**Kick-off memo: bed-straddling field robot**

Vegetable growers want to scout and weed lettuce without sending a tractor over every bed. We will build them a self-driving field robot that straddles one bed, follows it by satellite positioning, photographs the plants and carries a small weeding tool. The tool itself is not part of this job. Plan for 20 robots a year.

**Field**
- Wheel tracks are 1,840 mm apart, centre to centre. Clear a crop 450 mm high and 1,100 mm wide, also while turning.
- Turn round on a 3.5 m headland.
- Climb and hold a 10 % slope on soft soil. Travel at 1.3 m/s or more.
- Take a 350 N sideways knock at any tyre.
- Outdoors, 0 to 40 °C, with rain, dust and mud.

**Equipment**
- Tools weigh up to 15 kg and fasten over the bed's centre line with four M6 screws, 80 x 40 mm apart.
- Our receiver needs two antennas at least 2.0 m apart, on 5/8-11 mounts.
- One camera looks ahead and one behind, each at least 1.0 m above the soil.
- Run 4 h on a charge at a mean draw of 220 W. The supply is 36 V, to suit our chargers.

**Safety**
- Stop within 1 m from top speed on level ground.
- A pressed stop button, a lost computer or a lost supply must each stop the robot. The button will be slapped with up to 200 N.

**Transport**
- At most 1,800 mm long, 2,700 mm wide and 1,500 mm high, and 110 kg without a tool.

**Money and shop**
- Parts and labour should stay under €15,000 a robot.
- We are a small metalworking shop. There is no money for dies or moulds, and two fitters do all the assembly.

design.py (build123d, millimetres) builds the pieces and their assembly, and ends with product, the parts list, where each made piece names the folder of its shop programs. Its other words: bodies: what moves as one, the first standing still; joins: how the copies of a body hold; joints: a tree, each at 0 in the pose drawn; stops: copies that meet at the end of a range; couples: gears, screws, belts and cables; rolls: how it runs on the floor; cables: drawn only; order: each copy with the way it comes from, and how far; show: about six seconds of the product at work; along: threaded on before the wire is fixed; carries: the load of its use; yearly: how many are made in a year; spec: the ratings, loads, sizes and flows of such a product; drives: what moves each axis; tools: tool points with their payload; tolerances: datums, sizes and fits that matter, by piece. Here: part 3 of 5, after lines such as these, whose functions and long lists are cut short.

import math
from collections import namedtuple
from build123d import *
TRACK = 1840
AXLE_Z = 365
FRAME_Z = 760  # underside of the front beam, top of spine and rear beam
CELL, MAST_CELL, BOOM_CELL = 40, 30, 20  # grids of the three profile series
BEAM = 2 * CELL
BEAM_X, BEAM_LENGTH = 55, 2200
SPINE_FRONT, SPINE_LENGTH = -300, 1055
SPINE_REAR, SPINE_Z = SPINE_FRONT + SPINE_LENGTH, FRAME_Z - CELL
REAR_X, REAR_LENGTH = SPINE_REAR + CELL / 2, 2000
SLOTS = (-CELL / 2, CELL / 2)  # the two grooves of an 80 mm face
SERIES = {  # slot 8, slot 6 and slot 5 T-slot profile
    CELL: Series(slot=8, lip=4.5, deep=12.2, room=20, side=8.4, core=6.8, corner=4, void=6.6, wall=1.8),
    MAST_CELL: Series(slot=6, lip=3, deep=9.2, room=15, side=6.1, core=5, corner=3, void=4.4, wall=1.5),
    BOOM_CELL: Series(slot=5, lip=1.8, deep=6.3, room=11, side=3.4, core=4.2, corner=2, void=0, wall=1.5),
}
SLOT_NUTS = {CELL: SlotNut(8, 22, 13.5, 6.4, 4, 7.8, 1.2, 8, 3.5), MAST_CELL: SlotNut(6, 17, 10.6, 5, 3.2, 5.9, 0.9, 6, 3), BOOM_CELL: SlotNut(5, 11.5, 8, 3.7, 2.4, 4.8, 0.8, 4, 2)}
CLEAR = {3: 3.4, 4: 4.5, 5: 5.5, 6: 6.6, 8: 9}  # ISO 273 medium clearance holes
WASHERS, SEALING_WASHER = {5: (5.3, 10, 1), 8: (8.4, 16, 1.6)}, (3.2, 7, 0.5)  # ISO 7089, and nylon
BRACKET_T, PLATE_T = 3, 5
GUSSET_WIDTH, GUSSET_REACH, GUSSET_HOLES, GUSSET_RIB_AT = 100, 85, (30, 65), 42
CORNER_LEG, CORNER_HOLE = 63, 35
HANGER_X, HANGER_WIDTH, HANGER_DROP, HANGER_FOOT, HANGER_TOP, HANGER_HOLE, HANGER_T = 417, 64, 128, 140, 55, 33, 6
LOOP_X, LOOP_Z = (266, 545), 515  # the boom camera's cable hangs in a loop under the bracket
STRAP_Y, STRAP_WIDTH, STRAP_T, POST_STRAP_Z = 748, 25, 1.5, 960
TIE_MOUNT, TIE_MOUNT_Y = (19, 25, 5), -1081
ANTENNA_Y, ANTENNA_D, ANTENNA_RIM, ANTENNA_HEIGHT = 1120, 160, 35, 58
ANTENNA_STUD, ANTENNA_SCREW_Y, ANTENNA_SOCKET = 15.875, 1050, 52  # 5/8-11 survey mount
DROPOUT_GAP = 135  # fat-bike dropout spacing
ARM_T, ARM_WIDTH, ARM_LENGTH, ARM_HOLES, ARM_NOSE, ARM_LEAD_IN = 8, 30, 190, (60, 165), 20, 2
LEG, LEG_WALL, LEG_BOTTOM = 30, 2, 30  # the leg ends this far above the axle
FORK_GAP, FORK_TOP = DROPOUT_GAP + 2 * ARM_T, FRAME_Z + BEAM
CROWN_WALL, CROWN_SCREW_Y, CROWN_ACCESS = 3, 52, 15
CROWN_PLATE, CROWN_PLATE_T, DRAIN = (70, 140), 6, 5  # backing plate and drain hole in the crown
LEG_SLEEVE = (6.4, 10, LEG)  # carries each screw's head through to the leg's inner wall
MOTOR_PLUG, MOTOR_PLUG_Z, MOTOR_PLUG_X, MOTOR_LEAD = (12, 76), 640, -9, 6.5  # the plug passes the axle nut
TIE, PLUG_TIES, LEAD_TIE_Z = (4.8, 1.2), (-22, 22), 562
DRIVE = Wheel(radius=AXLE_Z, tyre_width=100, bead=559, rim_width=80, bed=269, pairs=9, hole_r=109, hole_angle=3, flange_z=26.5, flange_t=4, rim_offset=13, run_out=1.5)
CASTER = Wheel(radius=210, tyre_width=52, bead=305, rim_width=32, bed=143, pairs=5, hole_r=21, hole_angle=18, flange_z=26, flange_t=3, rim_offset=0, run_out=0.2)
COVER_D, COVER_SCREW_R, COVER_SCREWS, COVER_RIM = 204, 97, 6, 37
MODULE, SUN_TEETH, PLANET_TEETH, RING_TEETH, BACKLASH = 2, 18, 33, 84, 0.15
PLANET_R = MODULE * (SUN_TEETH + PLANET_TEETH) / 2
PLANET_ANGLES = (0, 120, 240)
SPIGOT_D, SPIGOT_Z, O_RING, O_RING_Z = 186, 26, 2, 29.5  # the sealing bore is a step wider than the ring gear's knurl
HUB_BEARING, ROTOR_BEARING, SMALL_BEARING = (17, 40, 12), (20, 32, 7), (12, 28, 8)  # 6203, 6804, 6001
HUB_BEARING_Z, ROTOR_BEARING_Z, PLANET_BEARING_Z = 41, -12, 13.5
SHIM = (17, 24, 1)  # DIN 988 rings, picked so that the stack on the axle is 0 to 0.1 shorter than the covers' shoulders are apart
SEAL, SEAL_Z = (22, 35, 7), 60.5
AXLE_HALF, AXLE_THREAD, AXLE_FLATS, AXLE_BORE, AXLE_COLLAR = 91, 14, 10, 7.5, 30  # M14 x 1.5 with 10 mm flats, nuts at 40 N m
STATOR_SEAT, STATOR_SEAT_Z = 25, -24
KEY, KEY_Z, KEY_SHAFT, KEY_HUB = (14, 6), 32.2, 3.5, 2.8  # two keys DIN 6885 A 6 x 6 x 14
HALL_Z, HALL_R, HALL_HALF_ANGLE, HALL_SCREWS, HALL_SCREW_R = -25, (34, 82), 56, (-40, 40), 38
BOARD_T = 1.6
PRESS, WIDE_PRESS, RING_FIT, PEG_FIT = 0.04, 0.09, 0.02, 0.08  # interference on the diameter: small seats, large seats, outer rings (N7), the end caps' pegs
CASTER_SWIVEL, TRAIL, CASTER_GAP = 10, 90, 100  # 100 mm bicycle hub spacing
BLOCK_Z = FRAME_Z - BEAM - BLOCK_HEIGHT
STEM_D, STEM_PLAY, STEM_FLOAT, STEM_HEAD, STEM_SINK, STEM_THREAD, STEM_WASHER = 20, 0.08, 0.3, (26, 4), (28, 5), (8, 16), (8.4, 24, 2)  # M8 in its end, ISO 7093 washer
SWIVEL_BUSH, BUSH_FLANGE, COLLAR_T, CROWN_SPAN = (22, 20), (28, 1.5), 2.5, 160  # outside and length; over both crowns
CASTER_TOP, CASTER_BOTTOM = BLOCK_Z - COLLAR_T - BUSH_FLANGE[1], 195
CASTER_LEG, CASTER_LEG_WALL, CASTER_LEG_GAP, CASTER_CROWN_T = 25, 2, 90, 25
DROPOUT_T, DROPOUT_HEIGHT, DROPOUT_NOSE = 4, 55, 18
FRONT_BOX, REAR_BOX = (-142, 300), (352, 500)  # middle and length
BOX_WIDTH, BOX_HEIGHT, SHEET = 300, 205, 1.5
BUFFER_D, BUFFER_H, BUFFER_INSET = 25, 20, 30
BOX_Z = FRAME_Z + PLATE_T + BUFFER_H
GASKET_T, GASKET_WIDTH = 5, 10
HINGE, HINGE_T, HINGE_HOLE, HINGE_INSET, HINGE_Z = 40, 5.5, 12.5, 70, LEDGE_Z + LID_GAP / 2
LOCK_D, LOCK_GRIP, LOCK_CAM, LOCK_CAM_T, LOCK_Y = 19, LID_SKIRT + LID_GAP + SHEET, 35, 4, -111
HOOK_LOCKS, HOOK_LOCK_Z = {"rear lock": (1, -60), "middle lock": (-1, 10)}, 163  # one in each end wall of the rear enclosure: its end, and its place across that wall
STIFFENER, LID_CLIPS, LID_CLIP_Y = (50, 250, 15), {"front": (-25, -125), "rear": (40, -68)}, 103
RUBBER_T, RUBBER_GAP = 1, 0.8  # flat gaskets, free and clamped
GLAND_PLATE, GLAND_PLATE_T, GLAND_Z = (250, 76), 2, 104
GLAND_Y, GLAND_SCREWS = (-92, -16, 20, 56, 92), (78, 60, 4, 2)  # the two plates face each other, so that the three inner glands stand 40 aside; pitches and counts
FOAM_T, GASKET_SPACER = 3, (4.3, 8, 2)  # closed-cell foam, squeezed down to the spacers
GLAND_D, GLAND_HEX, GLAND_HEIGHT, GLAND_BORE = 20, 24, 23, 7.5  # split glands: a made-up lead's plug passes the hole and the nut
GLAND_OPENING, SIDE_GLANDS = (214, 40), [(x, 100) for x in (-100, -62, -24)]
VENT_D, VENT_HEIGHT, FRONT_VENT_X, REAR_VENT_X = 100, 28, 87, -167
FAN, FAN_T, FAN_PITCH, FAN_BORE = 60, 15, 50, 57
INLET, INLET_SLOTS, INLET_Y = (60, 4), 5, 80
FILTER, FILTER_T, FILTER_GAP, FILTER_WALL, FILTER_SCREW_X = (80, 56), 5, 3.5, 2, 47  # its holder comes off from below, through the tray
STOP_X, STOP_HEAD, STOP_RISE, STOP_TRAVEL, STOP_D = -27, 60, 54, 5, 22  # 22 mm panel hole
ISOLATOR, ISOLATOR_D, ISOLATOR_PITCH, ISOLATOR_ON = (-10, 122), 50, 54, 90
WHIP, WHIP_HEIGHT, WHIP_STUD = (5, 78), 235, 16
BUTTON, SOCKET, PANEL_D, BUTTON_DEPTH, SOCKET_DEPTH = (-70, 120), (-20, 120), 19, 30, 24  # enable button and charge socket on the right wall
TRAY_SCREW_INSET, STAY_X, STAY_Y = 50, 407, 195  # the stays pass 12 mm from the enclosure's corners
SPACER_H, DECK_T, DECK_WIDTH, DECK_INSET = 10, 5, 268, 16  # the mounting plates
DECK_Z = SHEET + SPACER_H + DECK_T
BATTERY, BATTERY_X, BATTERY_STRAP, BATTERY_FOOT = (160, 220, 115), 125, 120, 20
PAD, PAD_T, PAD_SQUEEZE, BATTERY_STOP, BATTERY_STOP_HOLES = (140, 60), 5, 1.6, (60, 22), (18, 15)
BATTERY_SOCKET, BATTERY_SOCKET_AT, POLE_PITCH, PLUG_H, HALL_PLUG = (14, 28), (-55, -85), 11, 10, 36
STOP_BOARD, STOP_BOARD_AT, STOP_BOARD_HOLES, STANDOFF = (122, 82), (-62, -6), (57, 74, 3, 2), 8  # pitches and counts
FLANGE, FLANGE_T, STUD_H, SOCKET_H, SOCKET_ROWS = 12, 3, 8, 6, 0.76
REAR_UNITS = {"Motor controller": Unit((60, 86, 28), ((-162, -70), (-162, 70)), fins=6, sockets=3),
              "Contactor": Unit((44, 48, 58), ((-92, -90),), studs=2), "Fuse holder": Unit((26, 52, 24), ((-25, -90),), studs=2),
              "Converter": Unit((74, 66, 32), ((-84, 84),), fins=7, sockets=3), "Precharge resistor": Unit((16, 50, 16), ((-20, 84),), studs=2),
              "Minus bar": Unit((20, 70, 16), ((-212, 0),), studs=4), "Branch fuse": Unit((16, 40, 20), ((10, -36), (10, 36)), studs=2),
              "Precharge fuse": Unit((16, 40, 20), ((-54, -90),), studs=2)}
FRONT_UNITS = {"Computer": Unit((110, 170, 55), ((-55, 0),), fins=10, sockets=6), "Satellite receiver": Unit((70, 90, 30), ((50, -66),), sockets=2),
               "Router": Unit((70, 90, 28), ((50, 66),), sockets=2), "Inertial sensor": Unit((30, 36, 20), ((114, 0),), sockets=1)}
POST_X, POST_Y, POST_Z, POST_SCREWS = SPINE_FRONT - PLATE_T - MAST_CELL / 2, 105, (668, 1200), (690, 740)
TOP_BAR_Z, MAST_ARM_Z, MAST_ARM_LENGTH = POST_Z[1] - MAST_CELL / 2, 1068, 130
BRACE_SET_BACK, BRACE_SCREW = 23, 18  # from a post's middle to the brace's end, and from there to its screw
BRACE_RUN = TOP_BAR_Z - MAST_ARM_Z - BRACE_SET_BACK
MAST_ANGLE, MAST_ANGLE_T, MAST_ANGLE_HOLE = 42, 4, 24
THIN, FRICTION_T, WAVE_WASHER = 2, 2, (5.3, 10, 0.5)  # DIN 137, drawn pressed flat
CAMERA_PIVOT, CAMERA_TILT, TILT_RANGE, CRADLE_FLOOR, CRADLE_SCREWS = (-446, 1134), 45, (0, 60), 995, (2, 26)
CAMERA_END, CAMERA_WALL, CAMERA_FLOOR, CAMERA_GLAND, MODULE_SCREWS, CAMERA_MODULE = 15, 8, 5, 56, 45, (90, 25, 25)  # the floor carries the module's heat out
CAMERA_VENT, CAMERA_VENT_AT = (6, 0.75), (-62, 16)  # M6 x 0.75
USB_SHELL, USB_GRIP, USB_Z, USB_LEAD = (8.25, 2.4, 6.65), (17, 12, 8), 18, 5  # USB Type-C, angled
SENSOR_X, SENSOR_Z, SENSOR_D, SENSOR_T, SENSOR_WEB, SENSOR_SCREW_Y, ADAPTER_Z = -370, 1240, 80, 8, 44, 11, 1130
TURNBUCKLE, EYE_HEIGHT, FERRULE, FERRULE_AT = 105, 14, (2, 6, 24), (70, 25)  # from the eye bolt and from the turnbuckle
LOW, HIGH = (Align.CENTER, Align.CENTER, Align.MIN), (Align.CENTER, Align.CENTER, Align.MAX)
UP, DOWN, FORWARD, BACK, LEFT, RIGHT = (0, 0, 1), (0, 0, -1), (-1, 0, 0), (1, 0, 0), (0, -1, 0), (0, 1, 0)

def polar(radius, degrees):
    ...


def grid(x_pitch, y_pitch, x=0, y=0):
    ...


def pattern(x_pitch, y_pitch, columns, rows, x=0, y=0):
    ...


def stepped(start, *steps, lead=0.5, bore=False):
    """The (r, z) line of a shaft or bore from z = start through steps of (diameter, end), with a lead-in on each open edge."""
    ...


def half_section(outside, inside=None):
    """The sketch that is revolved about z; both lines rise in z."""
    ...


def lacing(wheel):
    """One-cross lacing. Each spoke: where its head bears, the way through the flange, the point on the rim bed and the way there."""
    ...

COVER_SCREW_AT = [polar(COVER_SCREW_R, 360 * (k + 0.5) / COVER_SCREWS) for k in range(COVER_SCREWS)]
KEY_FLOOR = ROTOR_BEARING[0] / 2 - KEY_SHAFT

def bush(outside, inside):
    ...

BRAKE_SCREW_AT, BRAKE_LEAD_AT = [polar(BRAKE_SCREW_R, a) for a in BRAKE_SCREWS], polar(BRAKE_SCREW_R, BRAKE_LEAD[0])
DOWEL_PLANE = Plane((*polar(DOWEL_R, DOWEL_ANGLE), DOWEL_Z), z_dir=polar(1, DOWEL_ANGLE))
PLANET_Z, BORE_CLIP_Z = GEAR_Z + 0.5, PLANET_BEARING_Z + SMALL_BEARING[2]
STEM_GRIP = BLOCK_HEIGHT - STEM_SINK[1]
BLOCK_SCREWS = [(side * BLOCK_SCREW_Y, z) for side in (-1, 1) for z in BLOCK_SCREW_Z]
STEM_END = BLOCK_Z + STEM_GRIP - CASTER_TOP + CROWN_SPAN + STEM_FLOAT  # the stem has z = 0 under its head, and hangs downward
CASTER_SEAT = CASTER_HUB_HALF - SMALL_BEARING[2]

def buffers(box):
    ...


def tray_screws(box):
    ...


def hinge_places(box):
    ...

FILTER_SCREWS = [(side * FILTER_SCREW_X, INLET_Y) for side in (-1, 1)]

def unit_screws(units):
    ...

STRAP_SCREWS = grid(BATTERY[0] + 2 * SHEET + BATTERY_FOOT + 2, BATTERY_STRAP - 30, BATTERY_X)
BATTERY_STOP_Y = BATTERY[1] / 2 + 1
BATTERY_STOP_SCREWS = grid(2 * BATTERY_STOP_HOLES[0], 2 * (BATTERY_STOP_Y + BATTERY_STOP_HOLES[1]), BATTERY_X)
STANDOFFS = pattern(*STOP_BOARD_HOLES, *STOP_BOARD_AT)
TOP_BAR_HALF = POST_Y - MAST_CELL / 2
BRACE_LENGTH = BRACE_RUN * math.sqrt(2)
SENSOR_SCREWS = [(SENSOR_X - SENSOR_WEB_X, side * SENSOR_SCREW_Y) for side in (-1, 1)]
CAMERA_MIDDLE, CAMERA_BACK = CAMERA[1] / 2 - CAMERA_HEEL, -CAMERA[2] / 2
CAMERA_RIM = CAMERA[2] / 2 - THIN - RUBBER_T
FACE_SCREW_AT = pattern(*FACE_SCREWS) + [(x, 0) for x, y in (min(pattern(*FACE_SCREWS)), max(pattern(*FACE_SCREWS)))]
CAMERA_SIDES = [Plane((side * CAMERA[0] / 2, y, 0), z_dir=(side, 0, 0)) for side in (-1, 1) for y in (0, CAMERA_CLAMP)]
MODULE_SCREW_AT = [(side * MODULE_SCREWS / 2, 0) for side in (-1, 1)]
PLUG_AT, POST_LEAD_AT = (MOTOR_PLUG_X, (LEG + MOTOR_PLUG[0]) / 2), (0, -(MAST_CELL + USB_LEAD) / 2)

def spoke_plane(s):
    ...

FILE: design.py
ISOLATOR_SEAT, ISOLATOR_FLANGE, ISOLATOR_DEPTH = SHEET + RUBBER_GAP, 8, 40


def make_isolator_body():
    with BuildPart() as body:
        with BuildSketch(Plane.XY.offset(-ISOLATOR_SEAT)):
            RectangleRounded(ISOLATOR_PITCH + 14, ISOLATOR_PITCH + 14, 7)
            with GridLocations(ISOLATOR_PITCH, ISOLATOR_PITCH, 2, 2):
                Circle(4 / 2, mode=Mode.SUBTRACT)
        extrude(amount=-ISOLATOR_FLANGE)
        revolve(half_section([(27, -ISOLATOR_DEPTH), (27, -ISOLATOR_SEAT), (ISOLATOR_D / 2, -ISOLATOR_SEAT), (ISOLATOR_D / 2, 3)]), Axis.Z)
        Cylinder(6.05, 24, mode=Mode.SUBTRACT)
        with Locations((-14, 0, -ISOLATOR_DEPTH), (14, 0, -ISOLATOR_DEPTH)):
            Cylinder(4, 14, align=HIGH)  # M8 terminals
    return body.part


def make_isolator_knob():
    with BuildPart() as knob:
        revolve(half_section([(6, -11.9), (6, 3.05), (21, 3.05), (20, 10), (16, 14)]), Axis.Z)
        with BuildSketch(Plane.XY.offset(10)):
            SlotOverall(38, 12)
        extrude(amount=17, taper=5)
    return knob.part


def make_panel_unit(depth):
    """A 19 mm push button or socket, in one piece without the button's travel or the socket's cap"""
    return bush([(PANEL_D / 2 - 2, -depth), (PANEL_D / 2 - 2, -14), (PANEL_D / 2, -14), (PANEL_D / 2, 0), (11.5, 0), (11, 2), (7.5, 2), (7.5, 3)], None)


def make_whip_antenna():
    line = [(WHIP_STUD / 2, -12), (WHIP_STUD / 2, 0), (46, 0), (45, 14), (38, 21), (18, 23), (16, 34), (8, 44), (6, 72), (2, 82), (2, 118), (5, 126), (5, 156), (1.2, 166), (1.2, WHIP_HEIGHT - 6), (2.5, WHIP_HEIGHT - 5), (2.5, WHIP_HEIGHT)]
    return bush(line, None)


def make_antenna_base():
    r = ANTENNA_D / 2
    with BuildPart() as base:
        revolve(half_section([(26, 0), (28, 8), (42, 12), (r - 6, ANTENNA_RIM - 8), (r - 2, ANTENNA_RIM - 4)], [(ANTENNA_STUD / 2, 0), (ANTENNA_STUD / 2, 18), (0, 18), (0, ANTENNA_RIM - 4)]), Axis.Z)
        with Locations((ANTENNA_SOCKET, 0, -8)):
            Cylinder(7, 28, align=LOW)  # TNC socket with its plug
    return base.part


def make_antenna_radome():
    r, low = ANTENNA_D / 2, ANTENNA_RIM - 4
    with BuildPart() as dome:
        with BuildSketch(Plane.XZ):
            with BuildLine():
                Polyline((0, ANTENNA_HEIGHT), (0, low), (r - 2, low))
                ThreePointArc((r - 2, low), (r, ANTENNA_RIM), (r - 4, ANTENNA_RIM + 5))
                Spline((r - 4, ANTENNA_RIM + 5), (0, ANTENNA_HEIGHT), tangents=((-1, 0.55), (-1, 0)))
            make_face()
        revolve(axis=Axis.Z)
    return dome.part


def make_antenna_bolt():
    with BuildPart() as bolt:
        with BuildSketch():
            RegularPolygon(12, 6, major_radius=False)
        extrude(amount=10)
        Cylinder(ANTENNA_STUD / 2, 19, align=HIGH)
    return bolt.part


def make_eye_bolt():
    with BuildPart() as bolt:
        revolve(half_section([(3, -13), (3, 0), (8, 0), (7, 5)]), Axis.Z)
        with Locations(Plane((0, 0, EYE_HEIGHT), z_dir=RIGHT)):
            Torus(8, 2.5)
    return bolt.part


def make_turnbuckle():
    """It lies along x, with its flat eye on z = 0."""
    with BuildPart() as body:
        with BuildSketch():
            Circle(6.5)
            Rectangle(30, 5, align=(Align.MIN, Align.CENTER))
            Circle(CLEAR[5] / 2, mode=Mode.SUBTRACT)
        extrude(amount=BRACKET_T)
        with BuildSketch(Plane.XY.offset(0.5)):
            with Locations((55, 0)):
                SlotOverall(56, 13)
                SlotOverall(40, 7, mode=Mode.SUBTRACT)
            with Locations((TURNBUCKLE - 16, 0)):
                Rectangle(20, 4)
            with Locations((TURNBUCKLE, 0)):
                Circle(7)
                Circle(4, mode=Mode.SUBTRACT)
        extrude(amount=5)
    return body.part


# ================================================================ bought electrics
def make_unit(kind):
    """A case on z = 0 with a screw flange at each end in y, and fins, terminal studs or sockets on top."""
    (x, y, z), _, fins, studs, sockets = kind
    with BuildPart() as unit:
        with BuildSketch():
            RectangleRounded(x, y + 2 * FLANGE, 3)
            with GridLocations(0, y + FLANGE, 1, 2):
                Circle(CLEAR[4] / 2, mode=Mode.SUBTRACT)
        extrude(amount=FLANGE_T)
        with BuildSketch():
            RectangleRounded(x, y, 3)
        extrude(amount=z)
        with Locations((0, 0, z)):
            if fins:
                with GridLocations(x / (fins + 1), 0, fins, 1):
                    Box(x / (fins + 1) / 2, y / 2, z / 2, mode=Mode.SUBTRACT)
            if studs:
                with GridLocations(0, y / studs, 1, studs):
                    Cylinder(3, STUD_H, align=LOW)
            if sockets:
                with GridLocations(x / sockets, SOCKET_ROWS * y, sockets, 2):
                    Box(0.6 * x / sockets, 0.16 * min(y, 60), SOCKET_H, align=LOW)
    return unit.part


def make_battery():
    with BuildPart() as battery:
        Box(*BATTERY, align=LOW)
        fillet(battery.edges().filter_by(Axis.Z), 6)
        with BuildSketch(Plane.XY.offset(BATTERY[2])) as socket, Locations(BATTERY_SOCKET_AT):  # two cut corners key it
            Rectangle(*BATTERY_SOCKET)
            chamfer(socket.vertices().group_by(Axis.Y)[-1], 4)
        extrude(amount=STUD_H)
    return battery.part


def make_standoff():
    with BuildPart() as standoff:
        with BuildSketch():
            RegularPolygon(5.5 / 2, 6, major_radius=False)
        extrude(amount=STANDOFF)
        Cylinder(3 / 2, 6, align=HIGH)
        with Locations((0, 0, STANDOFF)):
            Cylinder(3 / 2, 6, align=HIGH, mode=Mode.SUBTRACT)
    return standoff.part


def make_camera_module():
    with BuildPart() as module:
        with BuildSketch():
            SlotOverall(*CAMERA_MODULE[:2])
        extrude(amount=CAMERA_MODULE[2])
        with Locations((0, 0, CAMERA_MODULE[2])), GridLocations(25, 0, 3, 1):
            Cylinder(6, 2, align=LOW)  # lenses
        with Locations(*MODULE_SCREW_AT):
            Cylinder(3 / 2, 6, align=LOW, mode=Mode.SUBTRACT)
        add(usb_shell(PRESS), mode=Mode.SUBTRACT)  # the socket's springs grip the plug
    return module.part


def usb_shell(under=0):
    with BuildPart() as shell:
        with BuildSketch(Plane.YZ.offset(CAMERA_MODULE[0] / 2)), Locations((0, USB_Z)):
            SlotOverall(USB_SHELL[0] - under, USB_SHELL[1] - under)
        extrude(amount=-USB_SHELL[2])
    return shell.part


def make_camera_plug():
    """It shares the module's coordinates; its lead leaves straight toward the gland."""
    with BuildPart() as plug:
        with Locations(((CAMERA_MODULE[0] + USB_GRIP[0]) / 2, 0, USB_Z)):
            Box(*USB_GRIP)
        fillet(plug.edges().filter_by(Axis.X), 2)
        add(usb_shell())
    return plug.part


def make_daylight_sensor():
    with BuildPart() as sensor:
        revolve(half_section(stepped(0, (SENSOR_D, SENSOR_T), lead=1.5)), Axis.Z)
        with GridLocations(0, 2 * SENSOR_SCREW_Y, 1, 2):
            Cylinder(4 / 2, SENSOR_T - 1, align=LOW, mode=Mode.SUBTRACT)
    return sensor.part


ADAPTER = (44, 80, 22)


def make_sensor_interface():
    with BuildPart() as adapter:
        Box(*ADAPTER, align=LOW)
        with Locations((0, 0, ADAPTER[2])), GridLocations(0, 10, 1, 7):
            Box(ADAPTER[0], 5, 12, mode=Mode.SUBTRACT)  # fins
        with GridLocations(0, 2 * SENSOR_SCREW_Y, 1, 2):
            Cylinder(4 / 2, 8, align=LOW, mode=Mode.SUBTRACT)
    return adapter.part


# ================================================================ where the copies go, and in which order
PLACES, BODIES, JOINS, JOINTS, STOPS, GROUPS, SCREWS = {}, {"frame": []}, [], [], [], [], {}
HERE, FLIP, SIDES = Location(), Rot(X=180), {"left": -1, "right": 1}
SCREW_KINDS = {"Cap": "ISO4762", "Button": "ISO7380", "Countersunk": "ISO10642"}


def at(origin, z=UP, x=None):
    return Plane(origin, x_dir=x, z_dir=z).location


def listed(vector):
    return [round(v, 4) for v in vector]


def join(kind, base, *others):
    JOINS.extend([other, base, kind] for other in others)


def copies(piece, shape):
    return [place * shape for place in PLACES[piece]]


class Group:
    """A sub-assembly: its coordinates, the body that it moves with and the steps that build it."""

    def __init__(self, name, place=HERE, body="frame"):
        self.name, self.place, self.body, self.steps = name, place, body, []

    def point(self, *p):
        return (self.place * Pos(*p)).position

    def way(self, *v):
        return self.point(*v) - self.place.position

    def add(self, piece, place=HERE, body=None):
        PLACES.setdefault(piece, []).append(self.place * place)
        copy = f"{piece}-{len(PLACES[piece])}"
        BODIES.setdefault(body or self.body, []).append(copy)
        return copy

    def step(self, names, way=None, travel=0, path=(), **words):
        if way is not None:
            words |= {"from": listed(self.way(*way)), "travel": travel}
        if path:
            words["path"] = [listed(self.way(*move)) for move in path]
        self.steps.append({"put": list(names), **words})
        return names

    def fit(self, piece, place=HERE, way=None, travel=0, body=None, **words):
        return self.step([self.add(piece, place, body)], way, travel, **words)[0]

    def push(self, piece, places, travel, body=None):
        """Puts copies in along their own z; a negative travel brings them from below."""
        names, by_way = [self.add(piece, place, body) for place in places], {}
        for name, place in zip(names, places):
            by_way.setdefault(tuple(listed(Plane(place).z_dir * math.copysign(1, travel))), []).append(name)
        for way, same in by_way.items():
            self.step(same, way, abs(travel))
        return names

    def screws(self, kind, d, length, places, body=None, lock="thread lock"):
        """lock: a nylon patch where the screw is reset or touches plastic; none where it has a lock nut."""
        piece = f"{kind} screw M{d}x{length}" + (f", {lock}" if lock else "")
        SCREWS[piece] = f"{SCREW_KINDS[kind]} M{d}x{length}"
        return self.push(piece, places, length + 2, body)

    def bearing(self, number, place, way, travel, inner, outer):
        return self.step([self.add(f"Bearing {number} inner ring", place, inner), self.add(f"Bearing {number} outer ring", place, outer)], way, travel)

    def take(self, other, way=None, travel=0, **words):
        GROUPS.append({"group": other.name, "steps": other.steps})
        self.step(["@" + other.name], way, travel, **words)

    def hinge(self, name, on, origin, axis, **words):
        JOINTS.append({"name": name, "type": "hinge", "on": on, "moves": name, "at": listed(self.point(*origin)), "axis": listed(self.way(*axis)), **words})


class Profile(Group):
    """A T-slot profile along its own z. Its slot nuts slide in from the end, before its caps go on."""

    def __init__(self, name, piece, place, cell, ends, body="frame"):
        super().__init__(name, place, body)
        self.cell, self.ends, self.nuts = cell, ends, []
        self.copy = self.fit(piece)

    def caps(self, piece, *ends):
        join("press", self.copy, *self.push(piece, [at((0, 0, self.ends[end]), UP if end else DOWN, BACK) for end in ends], 10))

    def hold(self, face):
        """Puts a slot nut behind a place on one of the profile's faces."""
        local = Plane(self.place.inverse() * face)
        if not self.nuts:
            self.steps.insert(1, {"put": self.nuts, "from": listed(self.way(*UP)), "travel": self.ends[1] - self.ends[0] + 20})
        self.nuts.append(self.add(f"Slot nut M{SLOT_NUTS[self.cell].thread}", at(local.origin - local.z_dir * SERIES[self.cell].lip, local.z_dir, UP)))


def bolt_on(group, profile, faces, t):
    """Screws a plate of thickness t to a profile, at places on the profile's face."""
    d, series = SLOT_NUTS[profile.cell].thread, SERIES[profile.cell]
    for face in faces:
        profile.hold(group.place * face)
    length = max(n for n in (8, 10, 12, 14, 16, 20) if n < t + series.deep - 0.8)
    return group.screws("Button", d, length, [face * Pos(Z=t) for face in faces])


def bolt_angle(group, place, down, holes_down, out, holes_out):
    bolt_on(group, down, [place * at((x, 0, -z), RIGHT) for x in SLOTS for z in holes_down], BRACKET_T)
    bolt_on(group, out, [place * at((x, y, 0), DOWN) for x in SLOTS for y in holes_out], BRACKET_T)


# ---------------------------------------------------------------- frame
robot = Group("robot")
spine = Profile("spine", "Spine", at(((SPINE_FRONT + SPINE_REAR) / 2, 0, SPINE_Z), BACK, RIGHT), CELL, (-SPINE_LENGTH / 2, SPINE_LENGTH / 2))
front_beam = Profile("front beam", "Front beam", at((BEAM_X, 0, FRAME_Z + CELL), RIGHT, BACK), CELL, (-BEAM_LENGTH / 2, BEAM_LENGTH / 2))
rear_beam = Profile("rear beam", "Rear beam", at((REAR_X, 0, SPINE_Z), RIGHT, BACK), CELL, (-REAR_LENGTH / 2, REAR_LENGTH / 2))


def build_frame():
    front_beam.caps("End cap 80x80", 0, 1)
    rear_beam.caps("End cap 40x80", 0, 1)
    robot.take(spine)
    robot.take(rear_beam, BACK, 60)
    washers = [at((REAR_X + CELL / 2, y, z), BACK) for y, z in grid(CELL, CELL, 0, SPINE_Z)]
    robot.push("Washer M8", washers, 10)
    robot.screws("Cap", 8, 60, [place * Pos(Z=WASHERS[8][2]) for place in washers])
    robot.take(front_beam, UP, 60)
    for label, side in SIDES.items():
        gusset = Group(f"{label} gusset", at((BEAM_X, side * CELL, FRAME_Z), UP, (side, 0, 0)))
        angle = gusset.fit("Spine gusset")
        join("weld", angle, *[gusset.fit("Gusset rib", at((x, BRACKET_T, -BRACKET_T), BACK, RIGHT), (0, 1, -1), 60) for x in (GUSSET_RIB_AT, -GUSSET_RIB_AT - BRACKET_T)])
        robot.take(gusset, (0, side, -1), 60)
        bolt_angle(robot, gusset.place, spine, [CELL + s for s in SLOTS], front_beam, GUSSET_HOLES)
        corner = at((SPINE_REAR, side * CELL, SPINE_Z), BACK, (0, 0, -side))
        robot.fit("Corner bracket", corner, (-1, side, 0), 60)
        bolt_angle(robot, corner, spine, [CORNER_HOLE], rear_beam, [CORNER_HOLE])
    robot.hanger = robot.fit("Hanging bracket", Pos(HANGER_X, 0, FRAME_Z - BEAM), DOWN, 30)
    bolt_on(robot, spine, [at((HANGER_X + HANGER_HOLE, y, FRAME_Z - BEAM), DOWN) for y in SLOTS], HANGER_T)
    join("glue", spine.copy, *robot.push("Cable clip", [at((x, CELL, FRAME_Z - BEAM + CELL / 4), RIGHT, UP) for x in LOOP_X], 10))
    join("glue", front_beam.copy, *robot.push("Tie mount", [at((BEAM_X - CELL, TIE_MOUNT_Y, FRAME_Z + CELL), FORWARD, RIGHT)], 10))


def build_antenna(label, side):
    place = at((BEAM_X, side * ANTENNA_Y, FORK_TOP), UP, (side, 0, 0))
    robot.fit("Antenna plate", place, UP, 20)
    bolt_on(robot, front_beam, [place * Pos(x, ANTENNA_SCREW_Y - ANTENNA_Y) for x in SLOTS], PLATE_T)
    antenna = at((BEAM_X, side * ANTENNA_Y, FORK_TOP + PLATE_T), UP, (1, side, 0))
    robot.step([robot.add("Antenna base", antenna), robot.add("Antenna radome", antenna)], UP, 30)
    robot.push("Antenna bolt, thread lock", [place * FLIP], 25)
    return (antenna * Pos(ANTENNA_SOCKET, 0, -8)).position


# ---------------------------------------------------------------- wheels
def lace(group, wheel, kind):
    """Spokes, rim, nipples, tape, tube and tyre round the hub that the group holds; gives the tyre."""
    spokes = lacing(wheel)
    hoop = group.fit(f"{kind} rim", HERE, UP, 100)
    for s in spokes:  # each is hooked through the flange and sprung to the rim by hand
        group.fit(f"{kind} spoke, {'outer' if s.outer else 'inner'}", spoke_plane(s).location, in_place="threaded")
    group.push("Spoke nipple", [at(s.seat, s.way) for s in spokes], 30)
    casing = group.step([group.add(f"{kind} tyre"), group.add(f"{kind} tube"), group.add(f"{kind} rim tape")], in_place="opened")[0]  # the beads are levered over the rim
    join("press", hoop, casing)  # the air presses the beads onto their seats
    return casing


COUPLES, DRIVES, WHEELS = [], [], []

def build_motor(label, place):
    """The part of a hub motor that the axle carries; gives the group and its planets."""
    wheel, rotor_body = f"{label} wheel", f"{label} rotor"
    motor, stator, rotor, carrier = Group(f"{label} motor", place), Group(f"{label} stator", place), Group(rotor_body, place, rotor_body), Group(f"{label} carrier", place)
    motor.axle, seat = motor.fit("Hub axle"), stator.fit("Stator carrier")
    join("press", seat, *stator.push("Stator dowel", [DOWEL_PLANE.location], 10))
    stack, _ = stator.step([stator.add("Stator stack"), stator.add("Stator winding")], UP, 30)
    stator.step([stator.add("Brake body"), stator.add("Brake disc", HERE, rotor_body)], UP, 30)
    stator.screws("Cap", 4, 12, [at((x, y, STATOR_SEAT_Z), DOWN) for x, y in BRAKE_SCREW_AT])
    stator.fit("Hall board", Pos(Z=HALL_Z - BOARD_T), DOWN, 10)
    stator.screws("Cap", 3, 8, [at((*polar(HALL_SCREW_R, a), HALL_Z - BOARD_T), DOWN) for a in HALL_SCREWS])
    motor.take(stator, UP, 125)
    join("press", seat, stack, motor.axle)

    disc = rotor.fit("Rotor disc")
    magnets, sun = rotor.fit("Magnet ring", HERE, DOWN, 30), rotor.fit("Sun gear", HERE, UP, 20)
    join("press", disc, magnets, sun)
    for k in (1, 0):
        inner, outer = rotor.bearing(6804, Pos(Z=ROTOR_BEARING_Z + k * ROTOR_BEARING[2]), DOWN, 30, "frame", rotor_body)
        join("press", disc, outer)
    motor.take(rotor, UP, 120)
    motor.fit("Rotor sleeve", HERE, UP, 95)
    motor.push("Parallel key", [at((end * KEY_FLOOR, 0, KEY_Z), (end, 0, 0), UP) for end in (1, -1)], 20)
    motor.hinge(rotor_body, "frame", (0, 0, 0), (0, 0, SIDES[label]))

    plate, gears = carrier.fit("Planet carrier"), []
    for k, a in enumerate(PLANET_ANGLES, 1):
        spot, body = Rot(Z=a) * Pos(PLANET_R, 0), f"{label} planet {k}"
        join("press", plate, carrier.fit("Planet pin", spot, DOWN, 15))
        planet = Group(body, place * spot, body)
        gears.append((body, planet.fit("Planet gear")))
        join("press", gears[-1][1], planet.bearing(6001, Pos(Z=PLANET_BEARING_Z), UP, 15, "frame", body)[1])
        planet.fit("Bore circlip", Pos(Z=BORE_CLIP_Z), UP, 10)
        planet.hinge(body, "frame", (0, 0, 0), (0, 0, SIDES[label]))
        carrier.take(planet, DOWN, 20)
        carrier.fit("Circlip", spot * Pos(Z=PLANET_BEARING_Z - 1), DOWN, 10)
    motor.take(carrier, UP, 90)
    COUPLES.append({"follows": rotor_body, "drive": gears[0][0], "ratio": -PLANET_TEETH / SUN_TEETH, "between": [sun, gears[0][1]]})
    # 9 and 14 N m through 84 : 18 teeth, less losses; the controller limits the speed. The brake's 8 N m are 37 N m at the wheel.
    DRIVES.append({"joint": wheel, "by": [stack, magnets], "rated": 40, "peak": 60, "speed": 240, "brake": True})
    return motor, gears


def build_drive(label, side):
    body, y = f"{label} wheel", side * TRACK / 2
    fork = Group(f"{label} fork", Pos(0, y, 0))
    crown = fork.fit("Fork crown", at((0, 0, FRAME_Z + CELL), RIGHT, BACK))
    join("weld", crown, fork.fit("Crown plate", at((LEG / 2 - CROWN_WALL, 0, FRAME_Z + CELL), FORWARD, RIGHT), RIGHT, FORK_GAP + 10))
    legs = {}
    for end in (-1, 1):
        leg = legs[end] = fork.fit("Fork leg", at((0, end * (FORK_GAP + LEG) / 2, AXLE_Z), UP, (end, 0, 0)), (0, end, 0), 30)
        rib = fork.fit("Fork rib", at((end * BRACKET_T / 2, end * FORK_GAP / 2, FRAME_Z), (-end, 0, 0), (0, -end, 0)), DOWN, 30)
        join("weld", leg, crown, rib)
        join("weld", crown, rib)
    for end, leg in legs.items():
        middle = end * (FORK_GAP + LEG) / 2
        join("press", leg, *fork.push("Tube plug 30", [Pos(0, middle, FORK_TOP), Pos(0, middle, AXLE_Z + LEG_BOTTOM) * FLIP], 15))
    join("glue", crown, *fork.push("Lift label", [at((-LEG / 2, 0, FRAME_Z + CELL), FORWARD, LEFT)], 10))
    robot.take(fork, FORWARD, 40)
    bolt_on(robot, front_beam, [at((LEG / 2, u, z), FORWARD) for u, z in grid(2 * CROWN_SCREW_Y, CELL, y, FRAME_Z + CELL)], CROWN_WALL + CROWN_PLATE_T)

    place = at((0, y, AXLE_Z), (0, side, 0), UP)
    for end, inward in ((HERE, -side), (FLIP, side)):
        robot.fit("Torque arm", place * end * Pos(Z=DROPOUT_GAP / 2), (0, inward, 0), 20)
    sleeves = [place * end * Pos(x, 0, FORK_GAP / 2 + LEG_WALL) for end in (HERE, FLIP) for x in ARM_HOLES]
    robot.push("Leg sleeve", sleeves, LEG + 5)
    robot.screws("Button", 6, 40, [sleeve * Pos(Z=LEG_SLEEVE[2]) for sleeve in sleeves])
    hub = Group(body, place, body)
    shell, ring = hub.fit("Hub shell"), hub.fit("Ring gear", HERE, UP, 30)
    join("press", shell, ring)
    WHEELS.append([body, lace(hub, DRIVE, "Drive")])
    motor, gears = build_motor(label, place * Rot(Z=90))  # the axle's flats stand upright
    hub.motor = motor
    hub.take(motor, DOWN, 150)
    hub.fit("Shim ring", FLIP * Pos(Z=HUB_BEARING_Z - SHIM[2]), DOWN, 60, "frame")
    COUPLES.extend({"follows": planet, "drive": body, "ratio": RING_TEETH / PLANET_TEETH, "between": [gear, ring]} for planet, gear in gears)
    for name, end, out in (("outer", HERE, UP), ("inner", FLIP, DOWN)):
        cover = Group(f"{label} {name} cover", place * end, body)
        disc = cover.fit("Hub cover")
        join("press", disc, cover.fit("Shaft seal", Pos(Z=SEAL_Z) * FLIP, DOWN, 40), cover.bearing(6203, Pos(Z=HUB_BEARING_Z), DOWN, 30, "frame", body)[1])
        cover.fit("Cover O-ring", Pos(Z=O_RING_Z), DOWN, 10)
        hub.take(cover, out, 70)
        hub.screws("Button", 4, 12, [end * Pos(x, u, COVER_RIM) for x, u in COVER_SCREW_AT])
        hub.push("Axle spacer", [end], 45, "frame")
    join("press", motor.axle, *hub.push("Axle boot", [FLIP * Pos(Z=AXLE_HALF)], 15, "frame"))
    hub.hinge(body, "frame", (0, 0, 0), (0, 0, side))
    robot.take(hub, DOWN, 400)
    robot.push("Axle nut M14, thread lock", [place * end * Pos(Z=FORK_GAP / 2) for end in (HERE, FLIP)], 40)
    inner = Pos(0, y - side * (FORK_GAP + LEG) / 2, MOTOR_PLUG_Z) * Rot(X=90 + 90 * side)
    hub.plug = (inner * Pos(*PLUG_AT)).position
    plug = robot.fit("Motor plug", Pos(hub.plug), (0, -side, 0), 20)
    for z in PLUG_TIES:
        join("tie", robot.fit("Cable tie", inner * Pos(Z=z), in_place="tied"), legs[-side], plug)
    join("tie", robot.fit("Lead tie", Pos(Z=LEAD_TIE_Z - MOTOR_PLUG_Z) * inner, in_place="tied"), legs[-side])
    return hub


def build_caster(label, side):
    swivel, body, y = f"{label} swivel", f"{label} caster wheel", side * TRACK / 2
    fork = Group(f"{label} caster fork", Pos(REAR_X, y, 0) * Rot(Z=CASTER_SWIVEL), swivel)
    faces, spots = [Pos(Z=CASTER_TOP) * FLIP, Pos(Z=CASTER_TOP - CROWN_SPAN)], [Pos(0, end * (CASTER_LEG_GAP + CASTER_LEG) / 2, CASTER_BOTTOM) for end in (-1, 1)]
    legs = [fork.fit("Caster leg", spots[0])]
    crowns = [fork.fit("Caster crown", face, RIGHT, 30) for face in faces]
    legs.append(fork.fit("Caster leg", spots[1], RIGHT, 30))
    for leg, end in zip(legs, (-1, 1)):
        dropout = fork.fit("Caster dropout", at((TRAIL, end * (CASTER_GAP + DROPOUT_T) / 2 + DROPOUT_T / 2, CASTER.radius), LEFT, BACK), BACK, 30)
        join("weld", leg, *crowns, dropout)
    for web in fork.push("Caster web", [at((end * CASTER_LEG / 2, 0, CASTER_TOP), (end, 0, 0), (0, end, 0)) for end in (-1, 1)], 20):
        join("weld", web, *legs)
    for leg, end in zip(legs, (-1, 1)):
        middle = end * (CASTER_LEG_GAP + CASTER_LEG) / 2
        join("press", leg, *fork.push("Tube plug 25", [Pos(0, middle, CASTER_TOP), Pos(0, middle, CASTER_BOTTOM) * FLIP], 15))
    for crown, piece, face in zip(crowns, ("Upper swivel bush", "Lower swivel bush"), faces):
        join("press", crown, *fork.push(piece, [face], -35))
    fork.hinge(swivel, "frame", (0, 0, BLOCK_Z), UP)

    wheel = Group(body, fork.place * at((TRAIL, 0, CASTER.radius), RIGHT, UP), body)
    hub = wheel.fit("Caster hub")
    WHEELS.append([body, lace(wheel, CASTER, "Caster")])
    join("press", hub, wheel.bearing(6001, Pos(Z=CASTER_SEAT), UP, 20, swivel, body)[1])
    wheel.fit("Caster axle", HERE, DOWN, 110, swivel)
    join("press", hub, wheel.bearing(6001, FLIP * Pos(Z=CASTER_SEAT), DOWN, 45, swivel, body)[1])
    wheel.push("Caster spacer", [HERE, FLIP], 40, swivel)
    wheel.hinge(body, swivel, (0, 0, 0), UP)

    caster, stem = Group(f"{label} caster", Pos(REAR_X, y, BLOCK_Z)), Pos(Z=STEM_GRIP) * FLIP
    join("press", caster.fit("Caster block"), caster.fit("Caster stem", stem, UP, STEM_END + 10))
    caster.fit("Stem collar", HERE, DOWN, CROWN_SPAN + 10)
    caster.take(fork, DOWN, CROWN_SPAN + 10)
    caster.push("Stem washer", [stem * Pos(Z=STEM_END)], 35)
    caster.screws("Button", STEM_THREAD[0], 16, [stem * Pos(Z=STEM_END + STEM_WASHER[2])])
    caster.take(wheel, DOWN, 240)
    caster.push("Axle nut M10, thread lock", [caster.place.inverse() * wheel.place * end * Pos(Z=CASTER_GAP / 2 + DROPOUT_T) for end in (HERE, FLIP)], 20, swivel)
    plates, slots = [caster.place * at((end * CELL / 2, 0, 0), (end, 0, 0), (0, end, 0)) for end in (-1, 1)], grid(CELL, CELL, 0, SPINE_Z - BLOCK_Z)
    robot.push("Caster plate", plates[:1], 20)
    bolt_on(robot, rear_beam, [plates[0] * Pos(u, z) for u, z in slots], PLATE_T)
    robot.take(caster, BACK, 60)  # the block stops on the first plate and under the beam
    robot.push("Caster plate", plates[1:], 20)
    robot.screws("Cap", 6, 60, [plates[0] * Pos(u, z, PLATE_T) for u, z in BLOCK_SCREWS], lock=None)
    robot.push("Lock nut M6", [plates[1] * Pos(u, z, PLATE_T) for u, z in BLOCK_SCREWS], 15)
    bolt_on(robot, rear_beam, [plates[1] * Pos(u, z) for u, z in slots], PLATE_T)


# ---------------------------------------------------------------- enclosures
def panel_fit(group, piece, place, d, t, travel=15):
    """A fitting that goes through a panel of thickness t and is held by its nut."""
    group.push(piece, [place], travel)
    group.push(f"Panel nut M{d}", [place * Pos(Z=-t) * FLIP], travel)


def clinch_nuts(group, sheet, places):
    """The places lie on the sheet's outer face."""
    join("press", sheet, *group.push("Clinch nut M4", [place * Pos(Z=-SHEET) * FLIP for place in places], 25))


def wall_face(box, end):
    return at((end * box[1] / 2, 0, 0), (end, 0, 0), (0, end, 0))


def hinge_holes(box, row):
    return [at((x + side * HINGE_HOLE, BOX_WIDTH / 2, HINGE_Z + row * HINGE_HOLE), RIGHT) for x in hinge_places(box) for side in (-1, 1)]


def fit_lock(group, name, place, cam, onward=(), hand=1):
    """hand -1: it opens the other way round, and its cam is turned over."""
    barrel, plug = group.step([group.add("Lock barrel", place), group.add("Lock plug", place, name)], Plane(place).z_dir, 35)
    group.fit(f"Panel nut M{LOCK_D}", place * Pos(Z=-SHEET) * FLIP, path=[tuple(Plane(place).z_dir * -32), *onward])
    group.fit(cam, place if hand > 0 else place * Pos(Z=-2 * LOCK_GRIP - LOCK_CAM_T) * Rot(Y=180), -Plane(place).z_dir, 8, name)
    group.screws("Button", 5, 8, [place * Pos(Z=-LOCK_GRIP - LOCK_CAM_T) * FLIP], name)
    group.hinge(name, group.body, place.position, Plane(place).z_dir * hand, range=[0, 90], holds_by=[barrel, plug])


def build_deck(label, box, units):
    deck = Group(f"{label} mounting plate", Pos(box[0], 0, BOX_Z + DECK_Z))
    deck.fit(f"{label.title()} mounting plate", Pos(Z=-DECK_T))
    for piece, unit in units.items():
        deck.push(piece, [Pos(*p) for p in unit.places], 20)
    deck.screws("Cap", 4, 8, [Pos(x, y, FLANGE_T) for x, y in unit_screws(units)])
    return deck


def build_lid(label, box, vent_x):
    lid = Group(f"{label} lid", Pos(box[0], 0, BOX_Z + BOX_HEIGHT), f"{label} lid")
    lid.pan = lid.fit(f"{label.title()} lid")
    if label == "rear":
        catches = [Pos(end * (box[1] / 2 - LOCK_GRIP - LOCK_CAM_T / 2), end * across, -SHEET) for end, across in HOOK_LOCKS.values()]
        join("weld", lid.pan, *lid.push("Lid catch", catches, -30), lid.fit("Lid stiffener", Pos(STOP_X, 0, -SHEET), DOWN, 30))
    clinch_nuts(lid, lid.pan, [Pos(Z=-BOX_HEIGHT) * place for place in hinge_holes(box, 1)])
    join("glue", lid.pan, lid.fit(f"{label.title()} lid gasket", Pos(Z=-SHEET - GASKET_T), DOWN, 25))
    join("glue", lid.pan, *lid.push("Cable clip", [at((x, LID_CLIP_Y, -SHEET), DOWN, RIGHT) for x in LID_CLIPS[label]], 25))
    lid.fit("Vent gasket", Pos(vent_x, 0), UP, 10)
    cap, fan, holes = Group(f"{label} vent cap", lid.place * Pos(vent_x, 0, RUBBER_GAP), lid.body), Pos(vent_x, 0, -SHEET - FAN_T), grid(FAN_PITCH, FAN_PITCH)
    join("press", cap.fit("Vent cap"), *cap.push("Insert M4", [Pos(*p) * FLIP for p in holes], 10))  # inserts are melted in
    lid.take(cap, UP, 20)
    lid.step([lid.add("Fan frame", fan), lid.add("Fan rotor", fan)], DOWN, 25)  # the rotor is drawn at rest, without a joint
    lid.screws("Button", 4, 25, [fan * Pos(*p) * FLIP for p in holes], lock="nylon patch")
    return lid


def build_box(label, box, gland_end, gland_wall, far_wall, deck):
    """Tray, buffers, welded shell and mounting plate; gives the group that the wall fittings go into."""
    name, spots = label.title(), buffers(box)
    case = Group(f"{label} enclosure", Pos(box[0], 0, BOX_Z))
    tray_z = -BUFFER_H - PLATE_T
    base = Group(f"{label} tray", case.place)
    base.fit(f"{name} tray", Pos(Z=tray_z))
    for x, y in spots:  # the enclosure gives on its buffers, but counts as part of the frame
        foot = Pos(x, y, -BUFFER_H)
        base.step([base.add("Buffer plate", foot), base.add("Buffer rubber", foot), base.add("Buffer plate", Pos(x, y) * FLIP)], UP, 10)
    base.screws("Button", 6, 10, [Pos(x, y, tray_z) * FLIP for x, y in spots])
    robot.take(base, UP, 100)
    bolt_on(robot, spine, [Pos(box[0] + x, y, FRAME_Z) for x, y in tray_screws(box)], PLATE_T)

    shell = case.fit(f"{name} shell")
    clinch_nuts(case, shell, hinge_holes(box, -1) + [Pos(*p) * FLIP for p in FILTER_SCREWS])
    walls = [case.push(piece, [wall_face(box, end) * Pos(Z=-SHEET)], 10)[0] for piece, end in ((gland_wall, gland_end), (far_wall, -gland_end))]
    join("weld", shell, *walls)
    cover = wall_face(box, gland_end) * Pos(0, GLAND_Z)
    holes, seal = [cover * Pos(*p) for p in pattern(*GLAND_SCREWS)], GASKET_SPACER[2]
    clinch_nuts(case, walls[0], holes)
    inlet = Group(f"{label} filter", case.place * Pos(0, INLET_Y))
    join("glue", inlet.fit("Filter holder"), inlet.fit("Inlet filter", Pos(Z=-FILTER_T), UP, 10))  # holder and pad are rinsed or changed as one
    case.take(inlet, DOWN, 10)
    case.screws("Button", 4, 10, [Pos(*p, -FILTER_GAP - FILTER_WALL) * FLIP for p in FILTER_SCREWS], lock="nylon patch")
    plate = Group(f"{label} gland plate", case.place * cover * Pos(Z=seal + GLAND_PLATE_T))
    plate.fit("Gland plate", Pos(Z=-GLAND_PLATE_T))
    for y in GLAND_Y:
        panel_fit(plate, "Split gland", Pos(y, 0), GLAND_D, GLAND_PLATE_T)
    join("glue", walls[0], *case.push("Gland gasket", [cover], 10))
    case.push("Gasket spacer", holes, 10)
    case.take(plate, (gland_end, 0, 0), 20)
    case.screws("Button", 4, 10, [hole * Pos(Z=seal + GLAND_PLATE_T) for hole in holes], lock="nylon patch")
    case.push("Plate spacer", [Pos(x, y, SHEET) for x, y in spots], BOX_HEIGHT)
    case.take(deck, UP, BOX_HEIGHT)
    return case


def close_box(label, box, case, lid):
    robot.take(case, UP, 100)
    robot.screws("Cap", 6, 22, [case.place * Pos(x, y, DECK_Z) for x, y in buffers(box)])
    locks = HOOK_LOCKS if label == "rear" else ["front lock"]
    if label == "rear":
        for name, (end, across) in HOOK_LOCKS.items():
            fit_lock(robot, name, case.place * wall_face(box, end) * Pos(across, HOOK_LOCK_Z), "Hook cam", [(0, 0, 100)], end)
    robot.take(lid, path=[(0, 8, 0), (0, 0, 100)])
    leaves = [case.place * at((x, BOX_WIDTH / 2, HINGE_Z), RIGHT, UP) for x in hinge_places(box)]
    pairs = [robot.step([robot.add("Hinge leaf, fixed", leaf), robot.add("Hinge leaf, moving", leaf, lid.body)], RIGHT, 15) for leaf in leaves]
    for row, body in ((-1, "frame"), (1, lid.body)):
        robot.screws("Countersunk", 4, 10, [case.place * hole * Pos(Z=HINGE_T) for hole in hinge_holes(box, row)], body)
    case.hinge(lid.body, "frame", (0, BOX_WIDTH / 2 + HINGE_T, HINGE_Z), FORWARD, range=[0, 180], after=dict.fromkeys(locks, 90), holds_by=pairs[0])
    STOPS.append({"joint": lid.body, "at": 180, "between": pairs[0]})


def build_front_box():
    case, lid = build_box("front", FRONT_BOX, 1, "Gland wall", "End wall", build_deck("front", FRONT_BOX, FRONT_UNITS)), build_lid("front", FRONT_BOX, FRONT_VENT_X)
    for x, z in SIDE_GLANDS:
        panel_fit(case, "Split gland", at((x, BOX_WIDTH / 2, z), RIGHT, BACK), GLAND_D, SHEET)
    panel_fit(lid, "Whip antenna", Pos(*WHIP), WHIP_STUD, SHEET)
    fit_lock(lid, "front lock", at((0, LOCK_Y, 0), UP, LEFT), "Lock cam")
    close_box("front", FRONT_BOX, case, lid)


def build_rear_box():
    deck = build_deck("rear", REAR_BOX, REAR_UNITS)
    deck.push("Board standoff", [Pos(*p) for p in STANDOFFS], 10)
    deck.fit("Stop board", Pos(*STOP_BOARD_AT, STANDOFF), UP, 80)
    deck.screws("Cap", 3, 6, [Pos(*p, STANDOFF + BOARD_T) for p in STANDOFFS])
    deck.push("Battery stop", [at((BATTERY_X, side * BATTERY_STOP_Y, 0), UP, (side, 0, 0)) for side in (-1, 1)], 30)
    deck.screws("Cap", 4, 8, [Pos(*p, BRACKET_T) for p in BATTERY_STOP_SCREWS])
    deck.fit("Battery", Pos(BATTERY_X, 0), UP, 80)
    strap = Group("battery strap", deck.place * Pos(BATTERY_X, 0))
    join("glue", strap.fit("Battery strap"), strap.fit("Battery pad", Pos(Z=BATTERY[2] - PAD_SQUEEZE), DOWN, BATTERY[2] + 5))
    deck.take(strap, UP, BATTERY[2] + 15)
    deck.screws("Cap", 4, 8, [Pos(*p, SHEET) for p in STRAP_SCREWS])
    case, lid = build_box("rear", REAR_BOX, -1, "Gland and lock wall", "Lock wall", deck), build_lid("rear", REAR_BOX, REAR_VENT_X)
    for piece, (x, z) in (("Enable button", BUTTON), ("Charge socket", SOCKET)):
        panel_fit(case, piece, at((x, BOX_WIDTH / 2, z), RIGHT, BACK), PANEL_D, SHEET, 35)
    place = at((ISOLATOR[0], -BOX_WIDTH / 2, ISOLATOR[1]), LEFT, BACK)
    case.fit("Isolator gasket", place * Pos(Z=-SHEET - RUBBER_T), path=[(0, 45, 0), (0, 0, 130)])
    switch = case.step([case.add("Isolator body", place), case.add("Isolator knob", place * Rot(Z=ISOLATOR_ON), "isolator")], path=[(0, 45, 0), (0, 0, 130)])
    case.screws("Button", 4, 10, [place * Pos(*p) for p in grid(ISOLATOR_PITCH, ISOLATOR_PITCH)], lock="nylon patch")
    case.hinge("isolator", "frame", place.position, LEFT, range=[0, 90], holds_by=switch)

    button = lid.step([lid.add("Stop button body", Pos(STOP_X, 0)), lid.add("Stop button head", Pos(STOP_X, 0), "stop button")], UP, 20)
    lid.push(f"Panel nut M{STOP_D}", [Pos(STOP_X, 0, -2 * SHEET) * FLIP], 15)
    lid.fit("Stop button contacts", Pos(STOP_X, 0), DOWN, 15)
    JOINTS.append({"name": "stop button", "type": "slide", "on": lid.body, "moves": "stop button", "at": listed(lid.point(STOP_X, 0, 0)), "axis": DOWN, "range": [0, STOP_TRAVEL], "holds_by": button})
    close_box("rear", REAR_BOX, case, lid)


# ---------------------------------------------------------------- mast, boom and cameras
def build_camera(name, place, body):
    camera, middle = Group(name, place, body), Pos(0, CAMERA_MIDDLE)
    camera.housing, rim = camera.fit("Camera housing"), [middle * Pos(*p, CAMERA_RIM) for p in FACE_SCREW_AT]
    camera.sides, behind = [plane.location for plane in CAMERA_SIDES], middle * Pos(Z=CAMERA_BACK)
    module = Group(f"{name} module", place * behind * Pos(Z=CAMERA_FLOOR), body)
    join("press", module.fit("Camera module"), module.fit("Camera plug", HERE, BACK, 15))
    camera.take(module, UP, 40)
    camera.push("Split gland", [behind * Pos(CAMERA_GLAND, 0) * FLIP], 15)
    camera.push("Camera vent", [behind * Pos(*CAMERA_VENT_AT) * FLIP], 10)
    back = [behind * Pos(*p) * FLIP for p in MODULE_SCREW_AT]
    camera.push("Sealing washer", back, 5)
    camera.screws("Button", 3, 10, [spot * Pos(Z=SEALING_WASHER[2]) for spot in back], lock="nylon patch")
    camera.fit("Camera gasket", middle * Pos(Z=CAMERA_RIM), UP, 10)
    face = Group(f"{name} face", place * middle * Pos(Z=CAMERA_RIM + RUBBER_GAP), body)
    join("glue", face.fit("Camera face"), face.fit("Camera window", Pos(Z=-THIN), DOWN, 10))
    camera.take(face, UP, 10)
    camera.screws("Button", 3, 10, [spot * Pos(Z=RUBBER_GAP + THIN) for spot in rim], lock="nylon patch")
    return camera


def build_mast():
    mast, front = Group("mast"), POST_X - MAST_CELL / 2
    top = Profile("top bar", "Mast top bar", at((POST_X, 0, TOP_BAR_Z), RIGHT, BACK), MAST_CELL, (-TOP_BAR_HALF, TOP_BAR_HALF))
    mast.take(top)
    posts, arms = {}, {}
    for label, side in SIDES.items():
        y, outside = side * POST_Y, side * (POST_Y + MAST_CELL / 2)
        post = posts[side] = Profile(f"{label} post", "Mast post", Pos(POST_X, y, 0), MAST_CELL, POST_Z)
        arm = arms[side] = Profile(f"{label} arm", "Mast arm", at((front, y, MAST_ARM_Z), FORWARD, RIGHT), MAST_CELL, (0, MAST_ARM_LENGTH))
        low = (POST_X - BRACE_SET_BACK - BRACE_RUN, MAST_ARM_Z + BRACE_SET_BACK)
        brace = Profile(f"{label} brace", "Mast brace", at((low[0], outside - side * BOOM_CELL / 2, low[1]), (1, 0, 1), (1, 0, -1)), BOOM_CELL, (0, BRACE_LENGTH))
        post.caps("End cap 30x30", 1)
        arm.caps("End cap 30x30", 1)
        brace.caps("Brace cap", 0, 1)
        mast.take(post, (0, side, 0), 30)
        mast.take(arm, FORWARD, 30)
        mast.screws("Button", 6, 50, [at((POST_X + MAST_CELL / 2, y, MAST_ARM_Z), BACK)])
        for corner, level in ((at((front, y, MAST_ARM_Z - MAST_CELL / 2), UP, FORWARD), arm), (at((POST_X, side * TOP_BAR_HALF, TOP_BAR_Z - MAST_CELL / 2), UP, (0, -side, 0)), top)):
            mast.fit("Mast angle", corner, tuple(Plane(corner).x_dir + Vector(DOWN)), 30)
            bolt_on(mast, level, [corner * at((MAST_ANGLE_HOLE, 0, 0), DOWN)], MAST_ANGLE_T)
            bolt_on(mast, post, [corner * at((0, 0, -MAST_ANGLE_HOLE), BACK)], MAST_ANGLE_T)
        mast.take(brace, (0, side, 0), 30)
        for (x, z), across, along in ((low, LEFT, BACK), ((POST_X - BRACE_SET_BACK, TOP_BAR_Z), RIGHT, DOWN)):
            mast.fit("Brace plate", at((x, outside + side * BRACKET_T / 2, z), across, along) * Pos(Z=-BRACKET_T / 2), (0, side, 0), 10)
        bolt_on(mast, brace, [brace.place * at((0, side * BOOM_CELL / 2, z), (0, side, 0)) for z in (BRACE_SCREW, BRACE_LENGTH - BRACE_SCREW)], BRACKET_T)
        bolt_on(mast, arm, [at((low[0], outside, MAST_ARM_Z), (0, side, 0))], BRACKET_T)
        mast.screws("Button", 6, 50, [at((POST_X, outside + side * BRACKET_T, TOP_BAR_Z), (0, side, 0))])

    sensors = Group("sensor bracket", Pos(front, 0, TOP_BAR_Z))
    sensors.fit("Sensor bracket")
    sensors.fit("Daylight sensor", Pos(SENSOR_X - front, 0, SENSOR_Z - TOP_BAR_Z), UP, 10)
    sensors.screws("Button", 4, 8, [Pos(*p, SENSOR_Z - TOP_BAR_Z - BRACKET_T) * FLIP for p in SENSOR_SCREWS])
    sensors.fit("Sensor interface", at((-BRACKET_T, 0, ADAPTER_Z - TOP_BAR_Z), FORWARD, UP), FORWARD, 70)
    sensors.screws("Button", 4, 8, [at((0, y, ADAPTER_Z - TOP_BAR_Z), BACK) for x, y in SENSOR_SCREWS])
    mast.take(sensors, FORWARD, 140)
    bolt_on(mast, top, [at((front, y, TOP_BAR_Z), FORWARD) for x, y in SENSOR_SCREWS], BRACKET_T)

    x, z = CAMERA_PIVOT
    cradle_copy = mast.fit("Camera cradle", Pos(x, 0, z), FORWARD, 130)
    for side, arm in arms.items():
        bolt_on(mast, arm, [at((x + u, side * TOP_BAR_HALF, MAST_ARM_Z), (0, -side, 0)) for u in CRADLE_SCREWS], THIN)
    looks = polar(-1, CAMERA_TILT)
    camera = build_camera("mast camera", at((x, 0, z), (looks[0], 0, looks[1]), LEFT), "camera tilt")
    washers = camera.push("Friction washer", camera.sides, 5)
    join("glue", camera.housing, *washers)
    mast.take(camera, FORWARD, 110)
    sides = [camera.place * place for place in camera.sides]
    mast.push("Spring washer M5", [place * Pos(Z=FRICTION_T + THIN) for place in sides], 5, camera.body)
    screws = mast.screws("Button", 5, 12, [place * Pos(Z=FRICTION_T + THIN + WAVE_WASHER[2]) for place in sides], camera.body, lock="nylon patch")
    camera.hinge(camera.body, "frame", (0, 0, 0), BACK, range=[a - CAMERA_TILT for a in TILT_RANGE], holds_by=[washers[1], cradle_copy])
    STOPS.extend({"joint": camera.body, "at": a - CAMERA_TILT, "between": [screws[1], cradle_copy]} for a in TILT_RANGE)

    plate = at((SPINE_FRONT - PLATE_T, 0, SPINE_Z), BACK, RIGHT)
    mast.fit("Front plate", plate, BACK, 20)
    for side, post in posts.items():
        bolt_on(mast, post, [at((SPINE_FRONT - PLATE_T, side * POST_Y, height), BACK) for height in POST_SCREWS], PLATE_T)
    robot.take(mast, FORWARD, 40)
    robot.screws("Button", 8, 25, [plate * Pos(*p) * FLIP for p in grid(CELL, CELL)])
    join("tie", posts[1].copy, robot.fit("Post strap", Pos(POST_X, POST_Y, POST_STRAP_Z), in_place="wound"))
    return camera


STAY_EYES = {side: Vector(STAY_X, side * STAY_Y, FRAME_Z + PLATE_T + EYE_HEIGHT) for side in (-1, 1)}
